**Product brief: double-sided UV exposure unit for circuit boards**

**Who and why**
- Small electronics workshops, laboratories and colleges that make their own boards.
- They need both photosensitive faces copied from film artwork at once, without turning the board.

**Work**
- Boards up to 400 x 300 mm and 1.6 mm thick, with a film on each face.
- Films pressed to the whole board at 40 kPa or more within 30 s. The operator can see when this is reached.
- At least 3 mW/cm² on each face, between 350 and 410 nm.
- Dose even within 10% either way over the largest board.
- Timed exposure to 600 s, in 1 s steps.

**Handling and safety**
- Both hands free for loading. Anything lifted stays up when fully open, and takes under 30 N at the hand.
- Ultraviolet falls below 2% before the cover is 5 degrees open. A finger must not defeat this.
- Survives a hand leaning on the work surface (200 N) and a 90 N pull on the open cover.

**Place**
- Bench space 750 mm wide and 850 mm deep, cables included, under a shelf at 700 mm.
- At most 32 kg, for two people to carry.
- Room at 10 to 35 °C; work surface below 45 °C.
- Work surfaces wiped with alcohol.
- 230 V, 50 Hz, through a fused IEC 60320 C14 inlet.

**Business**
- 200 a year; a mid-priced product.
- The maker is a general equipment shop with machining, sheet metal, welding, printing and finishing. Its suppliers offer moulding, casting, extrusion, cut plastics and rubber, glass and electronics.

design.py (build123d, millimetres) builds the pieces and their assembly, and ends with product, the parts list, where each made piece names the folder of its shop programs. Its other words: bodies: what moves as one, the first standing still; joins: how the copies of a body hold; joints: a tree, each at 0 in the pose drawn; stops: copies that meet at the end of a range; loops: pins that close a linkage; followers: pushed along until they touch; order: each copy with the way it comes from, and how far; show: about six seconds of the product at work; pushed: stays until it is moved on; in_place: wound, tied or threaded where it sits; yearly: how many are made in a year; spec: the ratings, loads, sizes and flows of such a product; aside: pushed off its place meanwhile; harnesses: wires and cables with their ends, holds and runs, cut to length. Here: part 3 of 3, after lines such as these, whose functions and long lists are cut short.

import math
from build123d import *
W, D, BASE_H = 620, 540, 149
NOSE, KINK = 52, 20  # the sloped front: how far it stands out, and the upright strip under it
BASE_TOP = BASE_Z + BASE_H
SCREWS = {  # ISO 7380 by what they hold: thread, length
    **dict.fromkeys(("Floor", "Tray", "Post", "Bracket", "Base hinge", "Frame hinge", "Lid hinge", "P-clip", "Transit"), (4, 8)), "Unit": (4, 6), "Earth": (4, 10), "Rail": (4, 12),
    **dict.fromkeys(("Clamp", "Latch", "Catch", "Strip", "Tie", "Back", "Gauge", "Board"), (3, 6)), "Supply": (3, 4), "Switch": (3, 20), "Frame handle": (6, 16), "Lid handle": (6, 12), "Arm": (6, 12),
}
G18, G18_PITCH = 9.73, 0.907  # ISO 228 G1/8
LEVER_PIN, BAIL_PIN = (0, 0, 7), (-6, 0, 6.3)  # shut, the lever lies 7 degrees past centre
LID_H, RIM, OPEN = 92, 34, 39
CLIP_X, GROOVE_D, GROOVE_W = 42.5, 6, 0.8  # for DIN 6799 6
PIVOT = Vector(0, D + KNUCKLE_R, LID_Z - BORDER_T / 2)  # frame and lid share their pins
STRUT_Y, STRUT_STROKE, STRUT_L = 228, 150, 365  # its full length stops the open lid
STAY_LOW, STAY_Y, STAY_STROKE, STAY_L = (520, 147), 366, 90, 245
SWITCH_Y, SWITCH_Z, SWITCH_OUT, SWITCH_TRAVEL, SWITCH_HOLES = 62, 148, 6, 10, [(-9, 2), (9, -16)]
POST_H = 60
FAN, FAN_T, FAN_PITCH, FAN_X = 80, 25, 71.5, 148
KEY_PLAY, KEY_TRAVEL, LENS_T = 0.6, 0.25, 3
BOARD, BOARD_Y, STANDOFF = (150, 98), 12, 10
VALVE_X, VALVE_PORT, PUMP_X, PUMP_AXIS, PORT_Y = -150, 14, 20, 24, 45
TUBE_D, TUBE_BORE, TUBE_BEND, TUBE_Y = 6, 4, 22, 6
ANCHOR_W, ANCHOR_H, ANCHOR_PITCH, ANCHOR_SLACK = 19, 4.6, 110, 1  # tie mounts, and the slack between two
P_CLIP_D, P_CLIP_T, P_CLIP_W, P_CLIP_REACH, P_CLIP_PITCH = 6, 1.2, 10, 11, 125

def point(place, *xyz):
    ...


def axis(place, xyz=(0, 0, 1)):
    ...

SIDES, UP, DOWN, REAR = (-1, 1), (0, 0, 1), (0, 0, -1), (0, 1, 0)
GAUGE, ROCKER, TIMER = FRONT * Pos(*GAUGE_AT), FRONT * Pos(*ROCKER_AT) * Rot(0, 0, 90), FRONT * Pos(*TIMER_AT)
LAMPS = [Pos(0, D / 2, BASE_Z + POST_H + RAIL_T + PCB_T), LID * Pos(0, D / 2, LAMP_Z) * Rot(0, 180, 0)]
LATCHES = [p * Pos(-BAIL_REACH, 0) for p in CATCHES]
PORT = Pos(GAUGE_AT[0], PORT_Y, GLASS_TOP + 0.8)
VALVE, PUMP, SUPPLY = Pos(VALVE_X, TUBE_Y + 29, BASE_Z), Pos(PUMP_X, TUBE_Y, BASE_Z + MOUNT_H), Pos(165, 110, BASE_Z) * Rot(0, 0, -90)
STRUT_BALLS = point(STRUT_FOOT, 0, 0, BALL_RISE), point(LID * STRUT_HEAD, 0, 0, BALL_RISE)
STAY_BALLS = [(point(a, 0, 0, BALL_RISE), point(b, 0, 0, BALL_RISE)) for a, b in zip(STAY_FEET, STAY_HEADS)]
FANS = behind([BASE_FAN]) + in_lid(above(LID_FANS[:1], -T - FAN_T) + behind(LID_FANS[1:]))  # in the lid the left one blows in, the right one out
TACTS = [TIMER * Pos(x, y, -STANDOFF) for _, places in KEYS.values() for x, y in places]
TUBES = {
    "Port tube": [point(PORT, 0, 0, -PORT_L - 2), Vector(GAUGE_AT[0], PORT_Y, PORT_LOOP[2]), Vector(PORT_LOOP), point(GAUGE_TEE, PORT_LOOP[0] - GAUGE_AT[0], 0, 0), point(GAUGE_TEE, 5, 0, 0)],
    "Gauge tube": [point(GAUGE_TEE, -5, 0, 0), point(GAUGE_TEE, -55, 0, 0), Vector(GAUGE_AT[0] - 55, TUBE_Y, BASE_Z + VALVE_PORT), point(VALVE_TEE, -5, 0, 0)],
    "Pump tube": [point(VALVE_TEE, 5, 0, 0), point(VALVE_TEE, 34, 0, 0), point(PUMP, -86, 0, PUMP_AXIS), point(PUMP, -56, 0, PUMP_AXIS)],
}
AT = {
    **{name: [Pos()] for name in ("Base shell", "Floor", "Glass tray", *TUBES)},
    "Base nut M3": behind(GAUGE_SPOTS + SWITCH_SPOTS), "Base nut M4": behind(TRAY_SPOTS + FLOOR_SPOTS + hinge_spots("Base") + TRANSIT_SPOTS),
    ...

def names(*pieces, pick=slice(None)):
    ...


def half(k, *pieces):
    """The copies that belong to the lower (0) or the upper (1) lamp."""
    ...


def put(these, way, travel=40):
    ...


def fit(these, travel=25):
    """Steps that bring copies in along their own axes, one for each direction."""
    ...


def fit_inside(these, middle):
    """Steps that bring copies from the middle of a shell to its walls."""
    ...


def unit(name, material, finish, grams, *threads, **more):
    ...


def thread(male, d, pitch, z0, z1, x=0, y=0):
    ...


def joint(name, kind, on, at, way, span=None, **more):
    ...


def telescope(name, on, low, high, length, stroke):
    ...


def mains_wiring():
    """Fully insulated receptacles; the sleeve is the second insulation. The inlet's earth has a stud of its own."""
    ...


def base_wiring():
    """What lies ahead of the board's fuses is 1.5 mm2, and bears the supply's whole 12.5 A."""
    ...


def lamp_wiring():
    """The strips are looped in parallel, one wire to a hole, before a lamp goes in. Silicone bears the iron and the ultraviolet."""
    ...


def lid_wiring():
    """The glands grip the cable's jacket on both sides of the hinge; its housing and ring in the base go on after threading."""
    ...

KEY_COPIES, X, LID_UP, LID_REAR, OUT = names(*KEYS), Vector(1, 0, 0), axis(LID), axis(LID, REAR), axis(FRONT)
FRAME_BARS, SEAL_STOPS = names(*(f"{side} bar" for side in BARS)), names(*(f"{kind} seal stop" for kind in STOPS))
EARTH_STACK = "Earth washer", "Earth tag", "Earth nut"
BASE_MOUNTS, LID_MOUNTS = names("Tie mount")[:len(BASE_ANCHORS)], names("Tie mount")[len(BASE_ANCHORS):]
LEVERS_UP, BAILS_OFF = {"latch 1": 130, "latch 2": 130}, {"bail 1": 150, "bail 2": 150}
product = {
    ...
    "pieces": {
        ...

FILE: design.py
        "Valve tee": unit("push-in branch tee, male G1/8, 6 mm tube", "brass", "nickel", 20, thread(True, G18, G18_PITCH, 14, 20)),  # both tees are aligned and sealed with thread sealant
        "Port fitting": unit("push-in pneumatic fitting M5, 6 mm tube, straight, 10 bar", "brass", "nickel", 10, thread(True, 5, 0.8, 0, -4)),
        **{name: unit(f"polyurethane tube 6 x 4, {sum((b - a).length for a, b in zip(path, path[1:])):.0f} long", "TPU", "blue plastic", 4, flexible=True, tube=TUBE_D) for name, path in TUBES.items()},
        "Port seal": unit("rubber sealing washer 10 x 18 x 1, EPDM", "rubber EPDM", "black rubber", 0.2),
        "Earth tag": unit("insulated crimp ring terminal M4, 0.5-1.5 mm2", "copper, tinned", "tin", 0.6), "Earth stud": {"bought": "STUD M4x10"},
        "Earth washer": unit("serrated lock washer DIN 6798 A M4, 8 x 0.5", "zinc steel", "zinc steel", 0.1),
        "Tie mount": unit(f"cable tie mount {ANCHOR_W} x {ANCHOR_W}, UV-stabilised nylon, acrylic adhesive, 85 C", "pa66", "white plastic", 0.9),
        "P-clip": unit(f"nylon P-clip {P_CLIP_D} mm, {P_CLIP_W} wide, M4, black", "pa6", "black plastic", 0.65, flexible=True),
        "Post": unit("hexagon spacer M4 x 60, tapped at both ends, brass", "brass", "brass", 20, thread(False, 4, 0.7, 0, 10), thread(False, 4, 0.7, POST_H, POST_H - 10)),
        "Port washer": {"bought": "NYLON M10"}, "Port nut": {"bought": "ISO4035 M10x1"}, "Gland": {"bought": "GLAND M16"}, "Gland nut": {"bought": "ISO4035 M16x1.5"},
        "Handle insert": unit("heat-set insert M6 x 12.7, knurl 8.7, for a hole of 8", "brass", "brass", 3, thread(False, 6, 1, 0, -12.7)),
        "Earth nut": unit("serrated flange nut M4, class 8, zinc plated", "steel, class 8", "zinc steel", 1.5, thread(False, 4, 0.7, 0, 4.6)),
        "Standoff": {"bought": f"STANDOFF M3x{STANDOFF}"}, "Stud nut": {"bought": "CLINCH M5"}, "Pin clip": {"bought": f"DIN6799 {GROOVE_D}"},
        **{name: {"bought": f"CLINCH {name[-2:]}"} for name in ("Base nut M3", "Base nut M4", "Lid nut M4")},
        **{name: {"bought": "CLINCH M4"} for name in ("Bracket wall nut", "Bracket lamp nut", "Angle nut", "P-clip nut")}, "Foot nut": {"bought": "CLINCH M6"},
        "Corner screw": {"bought": "ISO10642 M3x10", "finish": "zinc steel"}, "Fan screw": {"bought": "TAPPING 4.8x9.5"}, "Guard screw": {"bought": "TAPPING 4.8x9.5"},
        **{f"{name} screw": {"bought": f"ISO7380 M{d}x{length}"} for name, (d, length) in SCREWS.items()},  # with threadlocker at the pump, valve, hinges, latches and handles
    },
    "bodies": {
        "base": ["Base shell-1"],
        "frame": FRAME_BARS + names("Corner key", "Corner screw", "Membrane", "Long clamp strip", "Short clamp strip", "Clamp screw", "Frame grip", "Frame handle screw",
                                    "Catch plate", "Catch screw", "Frame leaf", "Frame hinge screw") + half(0, "Handle post", "Handle insert") + half(1, "Stay stud"),
        "lid": names("Lid shell", "Rim angle", "Striker", "Light seal", "Lid nut M4", "Lid leaf", "Lid hinge screw", "Lid grip", "Lid handle screw", "Lamp bracket", "Bracket wall nut",
                     "Bracket lamp nut", "Bracket screw", "Bright fan guard", "Black fan guard", "Guard screw", "Lamp tie", "Tie screw", "Earth screw")
        + names("Stud plate", "Stud nut", *EARTH_STACK, pick=slice(3, 4)) + names("Fan frame")[1:] + names("Fan screw")[4:] + LID_MOUNTS
        + half(1, "LED strip", "Strip screw", "Lamp rail", "Lamp back", "Back screw", "Rail screw", "Handle post", "Handle insert", "Strut stud", "Gland", "Gland nut"),
        "strut rod": ["Strut rod-1"], "strut tube": ["Strut tube-1"],
        **{f"{body} {k}": [f"{name}-{k}" for name in parts] for k in (1, 2)
           for body, parts in (("stay rod", ["Stay rod"]), ("stay tube", ["Stay tube"]), ("latch", ["Latch lever", "Latch knob"]), ("bail", ["Latch bail"]))},
        **{f"fan {k}": [f"Fan rotor-{k}"] for k in (1, 2, 3)},
        **{f"key {k}": [key, f"Tact button-{k}"] for k, key in enumerate(KEY_COPIES, 1)},
        "rocker": ["Mains rocker-1"], "pointer": ["Gauge pointer-1"], "vent": ["Valve plunger-1"], "interlock": ["Switch plunger-1"],
    },
    "joins": [
        *[[nut, "Base shell-1", "press"] for nut in names("Base nut M3", "Base nut M4", "Standoff", "Earth stud")],
        *[[nut, "Lid shell-1", "press"] for nut in names("Lid nut M4")], *[[nut, "Floor-1", "press"] for nut in names("Foot nut", "P-clip nut")],
        *[[nut, bracket, "press"] for nut, bracket in zip(names("Bracket wall nut", "Bracket lamp nut"), 2 * names("Lamp bracket"))],
        *[[nut, plate, "press"] for nut, plate in zip(names("Stud nut"), names("Stud plate"))],
        *[[insert, post, "press"] for insert, post in zip(names("Handle insert"), names("Handle post"))],  # knurled and set hot
        *[[grip, post, "glue"] for grip, post in zip(2 * ["Frame grip-1"] + 2 * ["Lid grip-1"], names("Handle post"))],
        *[[nut, f"Floor angle-{k + 1}", "press"] for k in (0, 1) for nut in half(k, "Angle nut")],
        # TIG stitches every 60, before the coat; the angles' ends are also butt-welded to the returns, which keeps the lid from twisting
        *[[part, "Lid shell-1", "weld"] for part in names("Rim angle", "Striker") + ["Stud plate-4"]],
        *[[part, "Base shell-1", "weld"] for part in names("Floor angle") + names("Stud plate")[:3]],
        ["Glass bed-1", "Glass tray-1", "glue"], ["Glass-1", "Glass bed-1", "glue"], ["Light seal-1", "Lid shell-1", "glue"],
        *[[strip, "Glass-1", "glue"] for strip in SEAL_STOPS + ["Vacuum seal-1"]], ["Fascia-1", "Base shell-1", "glue"], ["Lens-1", "Base shell-1", "glue"],
        *[[key, button, "glue"] for key, button in zip(KEY_COPIES, names("Tact button"))], *[[part, "Timer board-1", "solder"] for part in names("Tact switch", "Display")],
        ["Gauge window-1", "Gauge case-1", "press"], *[[f"Latch knob-{k}", f"Latch lever-{k}", "press"] for k in (1, 2)],  # these come fitted by their makers
        *[[mount, "Base shell-1", "glue"] for mount in BASE_MOUNTS], *[[mount, "Lid shell-1", "glue"] for mount in LID_MOUNTS],  # by their own pads, on the degreased coat
        ["Mains switch-1", "Base shell-1", "snap"], ["Mains inlet-1", "Base shell-1", "snap"],
        # The tubes are gripped by the collets of push-in fittings and sealed by their O-rings
        *[[f"{tube} tube-1", f"{end}-1", "press"] for tube, ends in (("Port", ("Port fitting", "Gauge tee")), ("Gauge", ("Gauge tee", "Valve tee")), ("Pump", ("Valve tee", "Pump"))) for end in ends],
    ],
    "joints": [
        joint("lid", "hinge", "base", PIVOT, X, [0, OPEN], holds_by=["Strut tube-1", "Strut rod-1"]),
        joint("frame", "hinge", "base", PIVOT, -X, [0, OPEN], after=LEVERS_UP | BAILS_OFF, holds_by=["Stay tube-2", "Stay rod-2"]),
        joint("strut rod", "hinge", "base", STRUT_BALLS[0], X),
        telescope("strut tube", "strut rod", *STRUT_BALLS, STRUT_L, STRUT_STROKE),
        *[j for k, (low, high), latch in zip((1, 2), STAY_BALLS, LATCHES) for j in (
            joint(f"stay rod {k}", "hinge", "base", low, X),
            telescope(f"stay tube {k}", f"stay rod {k}", low, high, STAY_L, STAY_STROKE),
            joint(f"latch {k}", "hinge", "base", point(latch, *LEVER_PIN), axis(latch, REAR), [0, 130]),
            joint(f"bail {k}", "hinge", f"latch {k}", point(latch, *BAIL_PIN), -axis(latch, REAR), [0, 150]))],
        *[joint(f"fan {k}", "hinge", "lid" if k > 1 else "base", fan.position, axis(fan)) for k, fan in enumerate(FANS, 1)],
        *[joint(f"key {k}", "slide", "base", tact.position, -OUT, [0, KEY_TRAVEL]) for k, tact in enumerate(TACTS, 1)],
        joint("rocker", "hinge", "base", point(ROCKER, 0, 0, 1.1), axis(ROCKER, REAR), [0, 16]),
        joint("pointer", "hinge", "base", GAUGE.position, OUT, [0, 270], holds_by="load"),
        joint("vent", "slide", "base", VALVE.position, DOWN, [0, 5]),
        joint("interlock", "slide", "base", AT["Switch plunger"][0].position, DOWN, [0, SWITCH_TRAVEL]),
    ],
    "loops": [{"between": ["strut tube", "lid"], "at": STRUT_BALLS[1], "axis": X},
              *[{"between": [f"stay tube {k}", "frame"], "at": high, "axis": X} for k, (_, high) in enumerate(STAY_BALLS, 1)]],
    "stops": [{"joint": "lid", "at": 0, "between": ["Strut rod-1", "Strut tube-1"]}, {"joint": "lid", "at": OPEN, "between": ["Light seal-1", "Front bar-1"]},
              {"joint": "frame", "at": 0, "between": ["Front bar-1", "Vacuum seal-1"]}, {"joint": "frame", "at": OPEN, "between": ["Front bar-1", "Light seal-1"]}],
    "followers": [{"joint": "interlock", "between": ["Switch plunger-1", "Striker-1"], "toward": -1},
                  *[{"joint": f"bail {k}", "between": [f"Latch bail-{k}", f"Catch plate-{k}", *half(k - 1, "Catch screw")], "pushed": True} for k in (1, 2)]],
    "harnesses": [*mains_wiring(), *base_wiring(), *lamp_wiring(), *lid_wiring()],
    "spec": {
        "size": [655, 660, 620], "grams": 28000, "volts": 230, "watts": 120, "mbar": 500,
        "vacuum": names("Glass", "Membrane", "Vacuum seal"),
        "wetted": SEAL_STOPS + names("Glass", "Membrane", "Vacuum seal", "Suction port", "Port seal", "Port fitting", "Gauge tee", "Valve tee", "Vent valve", "Pump", *TUBES),
        "mates": [["Mains inlet-1", "IEC 60320 C14"], ["Suction port-1", "M5"], ["Gauge case-1", "G1/8"], ["Vent valve-1", "G1/8"], ["Lid shell-1", f"holes {FAN_PITCH}"], ["Base shell-1", f"holes {FAN_PITCH}"]],
        "flows": [{"of": "air", "bar": -0.5, "in": point(PORT, 0, 0, -2), "out": point(PUMP, -50, 0, PUMP_AXIS), "bore": 2},
                  {"of": "air", "bar": -0.5, "in": point(VALVE, 0, 12, 5), "out": point(PORT, 0, 0, -2), "open": {"vent": 0}, "shut": {"vent": 5}, "bore": 2}],
        "loads": [{"on": "Glass-1", "newtons": 200}, {"joint": "lid", "newtons": 90}, {"joint": "frame", "newtons": 90}],  # a leaning hand; the pull that the rear feet stand out for
    },
    "order": [  # "threaded" tubes are bent by hand and pushed into their fittings
        {"put": ["Base shell-1"]}, *[put([angle], -s * X) for s, angle in zip(SIDES, names("Floor angle"))],
        *fit_inside(names("Stud plate")[:3], LAMPS[0]), put(names("Earth stud"), REAR), *fit(names("Base nut M3")), *fit_inside(names("Angle nut", "Base nut M4") + names("Stud nut")[:3], LAMPS[0]), put(names("Standoff"), OUT),
        *fit_inside(BASE_MOUNTS, LAMPS[0]),
        put(names("Gauge case", "Gauge dial", "Gauge pointer", "Gauge window"), OUT, 70), *fit(names("Gauge screw")), put(["Gauge tee-1"], -OUT),
        *fit(names("Mains switch", "Mains rocker", "Mains inlet"), 50),
        {"group": "timer", "steps": [{"put": ["Timer board-1"]}, *fit(names("Tact switch", "Tact button", "Display"))]},
        put(["@timer"], -OUT), *fit(names("Board screw")), *fit(names("Fascia", "Lens")), *fit(KEY_COPIES),
        put(["Fan frame-1", "Fan rotor-1"], (0, -1, 0)), *fit(names("Fan screw")[:4] + ["Gland-1"]), *fit_inside(["Gland nut-1"], LAMPS[0]),
        put(names("Lid switch", "Switch plunger"), -X), put(["Switch shroud-1"], UP), *fit(names("Switch screw")),
        *fit(names("Latch base", "Latch lever", "Latch knob", "Latch bail")), *fit_inside(names("Latch plate"), LAMPS[0]), *fit(names("Latch screw")),
        *fit(names("Transit bar")), *fit(names("Transit screw")),
        {"group": "pump", "steps": [{"put": ["Pump-1"]}, put(names("Pump mount"), DOWN)]},
        {"group": "valve", "steps": [{"put": names("Vent valve", "Valve plunger")}, put(["Valve tee-1"], (0, -1, 0))]},
        {"group": "floor", "steps": [{"put": ["Floor-1"]}, *fit(names("Foot nut", "P-clip nut")), *fit(names("Power supply", "Terminal cover", "Post")), put(["@pump"], UP), put(["@valve"], UP),
                                     *fit(names("Supply washer")), *fit(names("Supply screw", "Post screw", "Unit screw")), {"put": ["Pump tube-1"], "in_place": "threaded"}, put(names("Foot arm"), DOWN), *fit(names("Arm screw")),
                                     *fit(names("Foot", "Foot stud", "Rear foot", "Rear foot stud"))]},
        # The base then stands on its feet, and is piped and wired through its open top
        put(["@floor"], DOWN, 120), *fit(names("Floor screw")), {"put": ["Gauge tube-1"], "in_place": "threaded"},
        *fit(names("P-clip")), *fit(names("P-clip screw")), *fit_inside(names(*EARTH_STACK, pick=slice(2)), LAMPS[0]),
        *[{"group": lamp, "steps": [{"put": half(k, "Lamp back")}, *[step for name in ("Lamp rail", "Back screw", "LED strip", "Strip screw") for step in fit(half(k, name))]]}
          for k, lamp in enumerate(("lower lamp", "upper lamp"))],
        put(["@lower lamp"], UP, 120), *fit(half(0, "Rail screw")), put(names("Base leaf"), REAR), *fit(names("Base hinge screw")),
        *[{"group": f"{kind} handle", "steps": [{"put": [f"{kind} grip-1"]}, *[put([post], s * X) for s, post in zip(SIDES, half(k, "Handle post"))], *fit(half(k, "Handle insert"))]}
          for k, kind in enumerate(("Frame", "Lid"))],
        *[{"group": f"bracket {k}", "steps": [{"put": [f"Lamp bracket-{k}"]}, *fit([f"Bracket wall nut-{k}", f"Bracket lamp nut-{k}"], 60)]} for k in (1, 2, 3, 4)],
        {"group": "lid", "steps": [{"put": ["Lid shell-1"]}, *[put([angle], -s * X) for s, angle in zip(SIDES, names("Rim angle"))], put(["Striker-1"], -X),
                                   *fit_inside(["Stud plate-4", "Stud nut-4"], LAMPS[1]), *fit(names("Lid nut M4")),
                                   *[put([f"@bracket {k}"], X if k < 3 else -X) for k in (1, 2, 3, 4)], *fit(names("Bracket screw") + ["Gland-2", "Earth screw-1"]),
                                   *fit_inside(["Gland nut-2"] + LID_MOUNTS + names(*EARTH_STACK, pick=slice(3, 4)), LAMPS[1]),
                                   put(names("Fan frame", "Fan rotor", pick=slice(1, 3)), -LID_REAR), *fit(names("Fan screw")[4:]),
                                   *fit(names("Bright fan guard", "Black fan guard")), *fit(names("Guard screw")),
                                   put(["@Lid handle"], -LID_REAR), put(names("Lid leaf"), LID_REAR), *fit(names("Lid handle screw", "Lid hinge screw")),
                                   put(["@upper lamp"], -LID_UP, 120), *fit(half(1, "Rail screw")), *fit(names("Lamp tie")), *fit(names("Tie screw")), put(["Light seal-1"], -LID_UP)]},
        # The lid goes on while the base is still open, so that its cable can be threaded, earthed and plugged there
        put(["@lid"], UP, 80), put(names("Frame leaf"), REAR), *[put([pin], s * X, 160) for s, pin in zip(SIDES, names("Hinge pin"))], put(names("Pin clip"), REAR),
        *fit(names("Strut stud", "Strut rod", "Strut tube")), *fit_inside(names(*EARTH_STACK, pick=slice(2, 3)), Pos(0, -2 * NOSE, 2 * BASE_TOP)),
        {"group": "platen", "steps": [{"put": ["Glass-1"]}, put(SEAL_STOPS, UP), put(["Vacuum seal-1"], UP),
                                      *[step for name in ("Port seal", "Suction port", "Port washer", "Port nut", "Port fitting") for step in fit(names(name))]]},
        {"group": "tray", "steps": [{"put": ["Glass tray-1"]}, put(["Glass bed-1"], UP), put(["@platen"], UP, 80)]},
        {"put": ["@tray"], "path": [(0, 0, 23), (0, -D, 40)]}, {"put": ["Port tube-1"], "in_place": "threaded"}, *fit(names("Tray screw")),
        *[{"group": f"{side} side", "steps": [{"put": [f"{side} bar-1"]}, *[put([key], (0, s, 0), 80) for s, key in zip(SIDES, half(k, "Corner key"))]]} for k, side in enumerate(("Left", "Right"))],
        {"group": "frame", "steps": [{"put": ["@Left side"]}, put(FRAME_BARS[:2], X, 80), put(["@Right side"], X, 80), *fit(names("Corner screw")),
                                     put(["Membrane-1"], DOWN), put(names("Long clamp strip", "Short clamp strip"), DOWN), *fit(names("Clamp screw")),
                                     put(["@Frame handle"], (0, -1, 0)), *fit(names("Catch plate")), *fit(names("Frame handle screw", "Catch screw"), 50)]},
        {"put": ["@frame"], "path": [(0, 0, 6), (0, -D, 40)], "aside": {bail: 8 * s * X for s, bail in zip(SIDES, names("Latch bail"))}},
        *fit(names("Frame hinge screw")), *fit(names("Stay stud", "Stay rod", "Stay tube")),
    ],
    "show": [{"move": {"rocker": 16, "key 1": KEY_TRAVEL}, "seconds": 0.3},
             {"light": True, "move": {"key 1": 0, "vent": 5, "pointer": 135}, "seconds": 1},  # with the lid open the LEDs glow, for laying up the films
             {"move": {"lid": OPEN}, "seconds": 1.1}, {"move": {"key 5": KEY_TRAVEL}, "seconds": 0.2},
             {"light": True, "move": {"key 5": 0, "fan 1": 720, "fan 2": 720, "fan 3": 720}, "seconds": 0.8, "steady": True},
             {"light": False, "move": {"lid": 0, "vent": 0, "pointer": 0}, "seconds": 1.2},
             {"move": LEVERS_UP, "seconds": 0.5}, {"move": BAILS_OFF, "seconds": 0.2}, {"move": {"frame": 30}, "seconds": 1}],
}
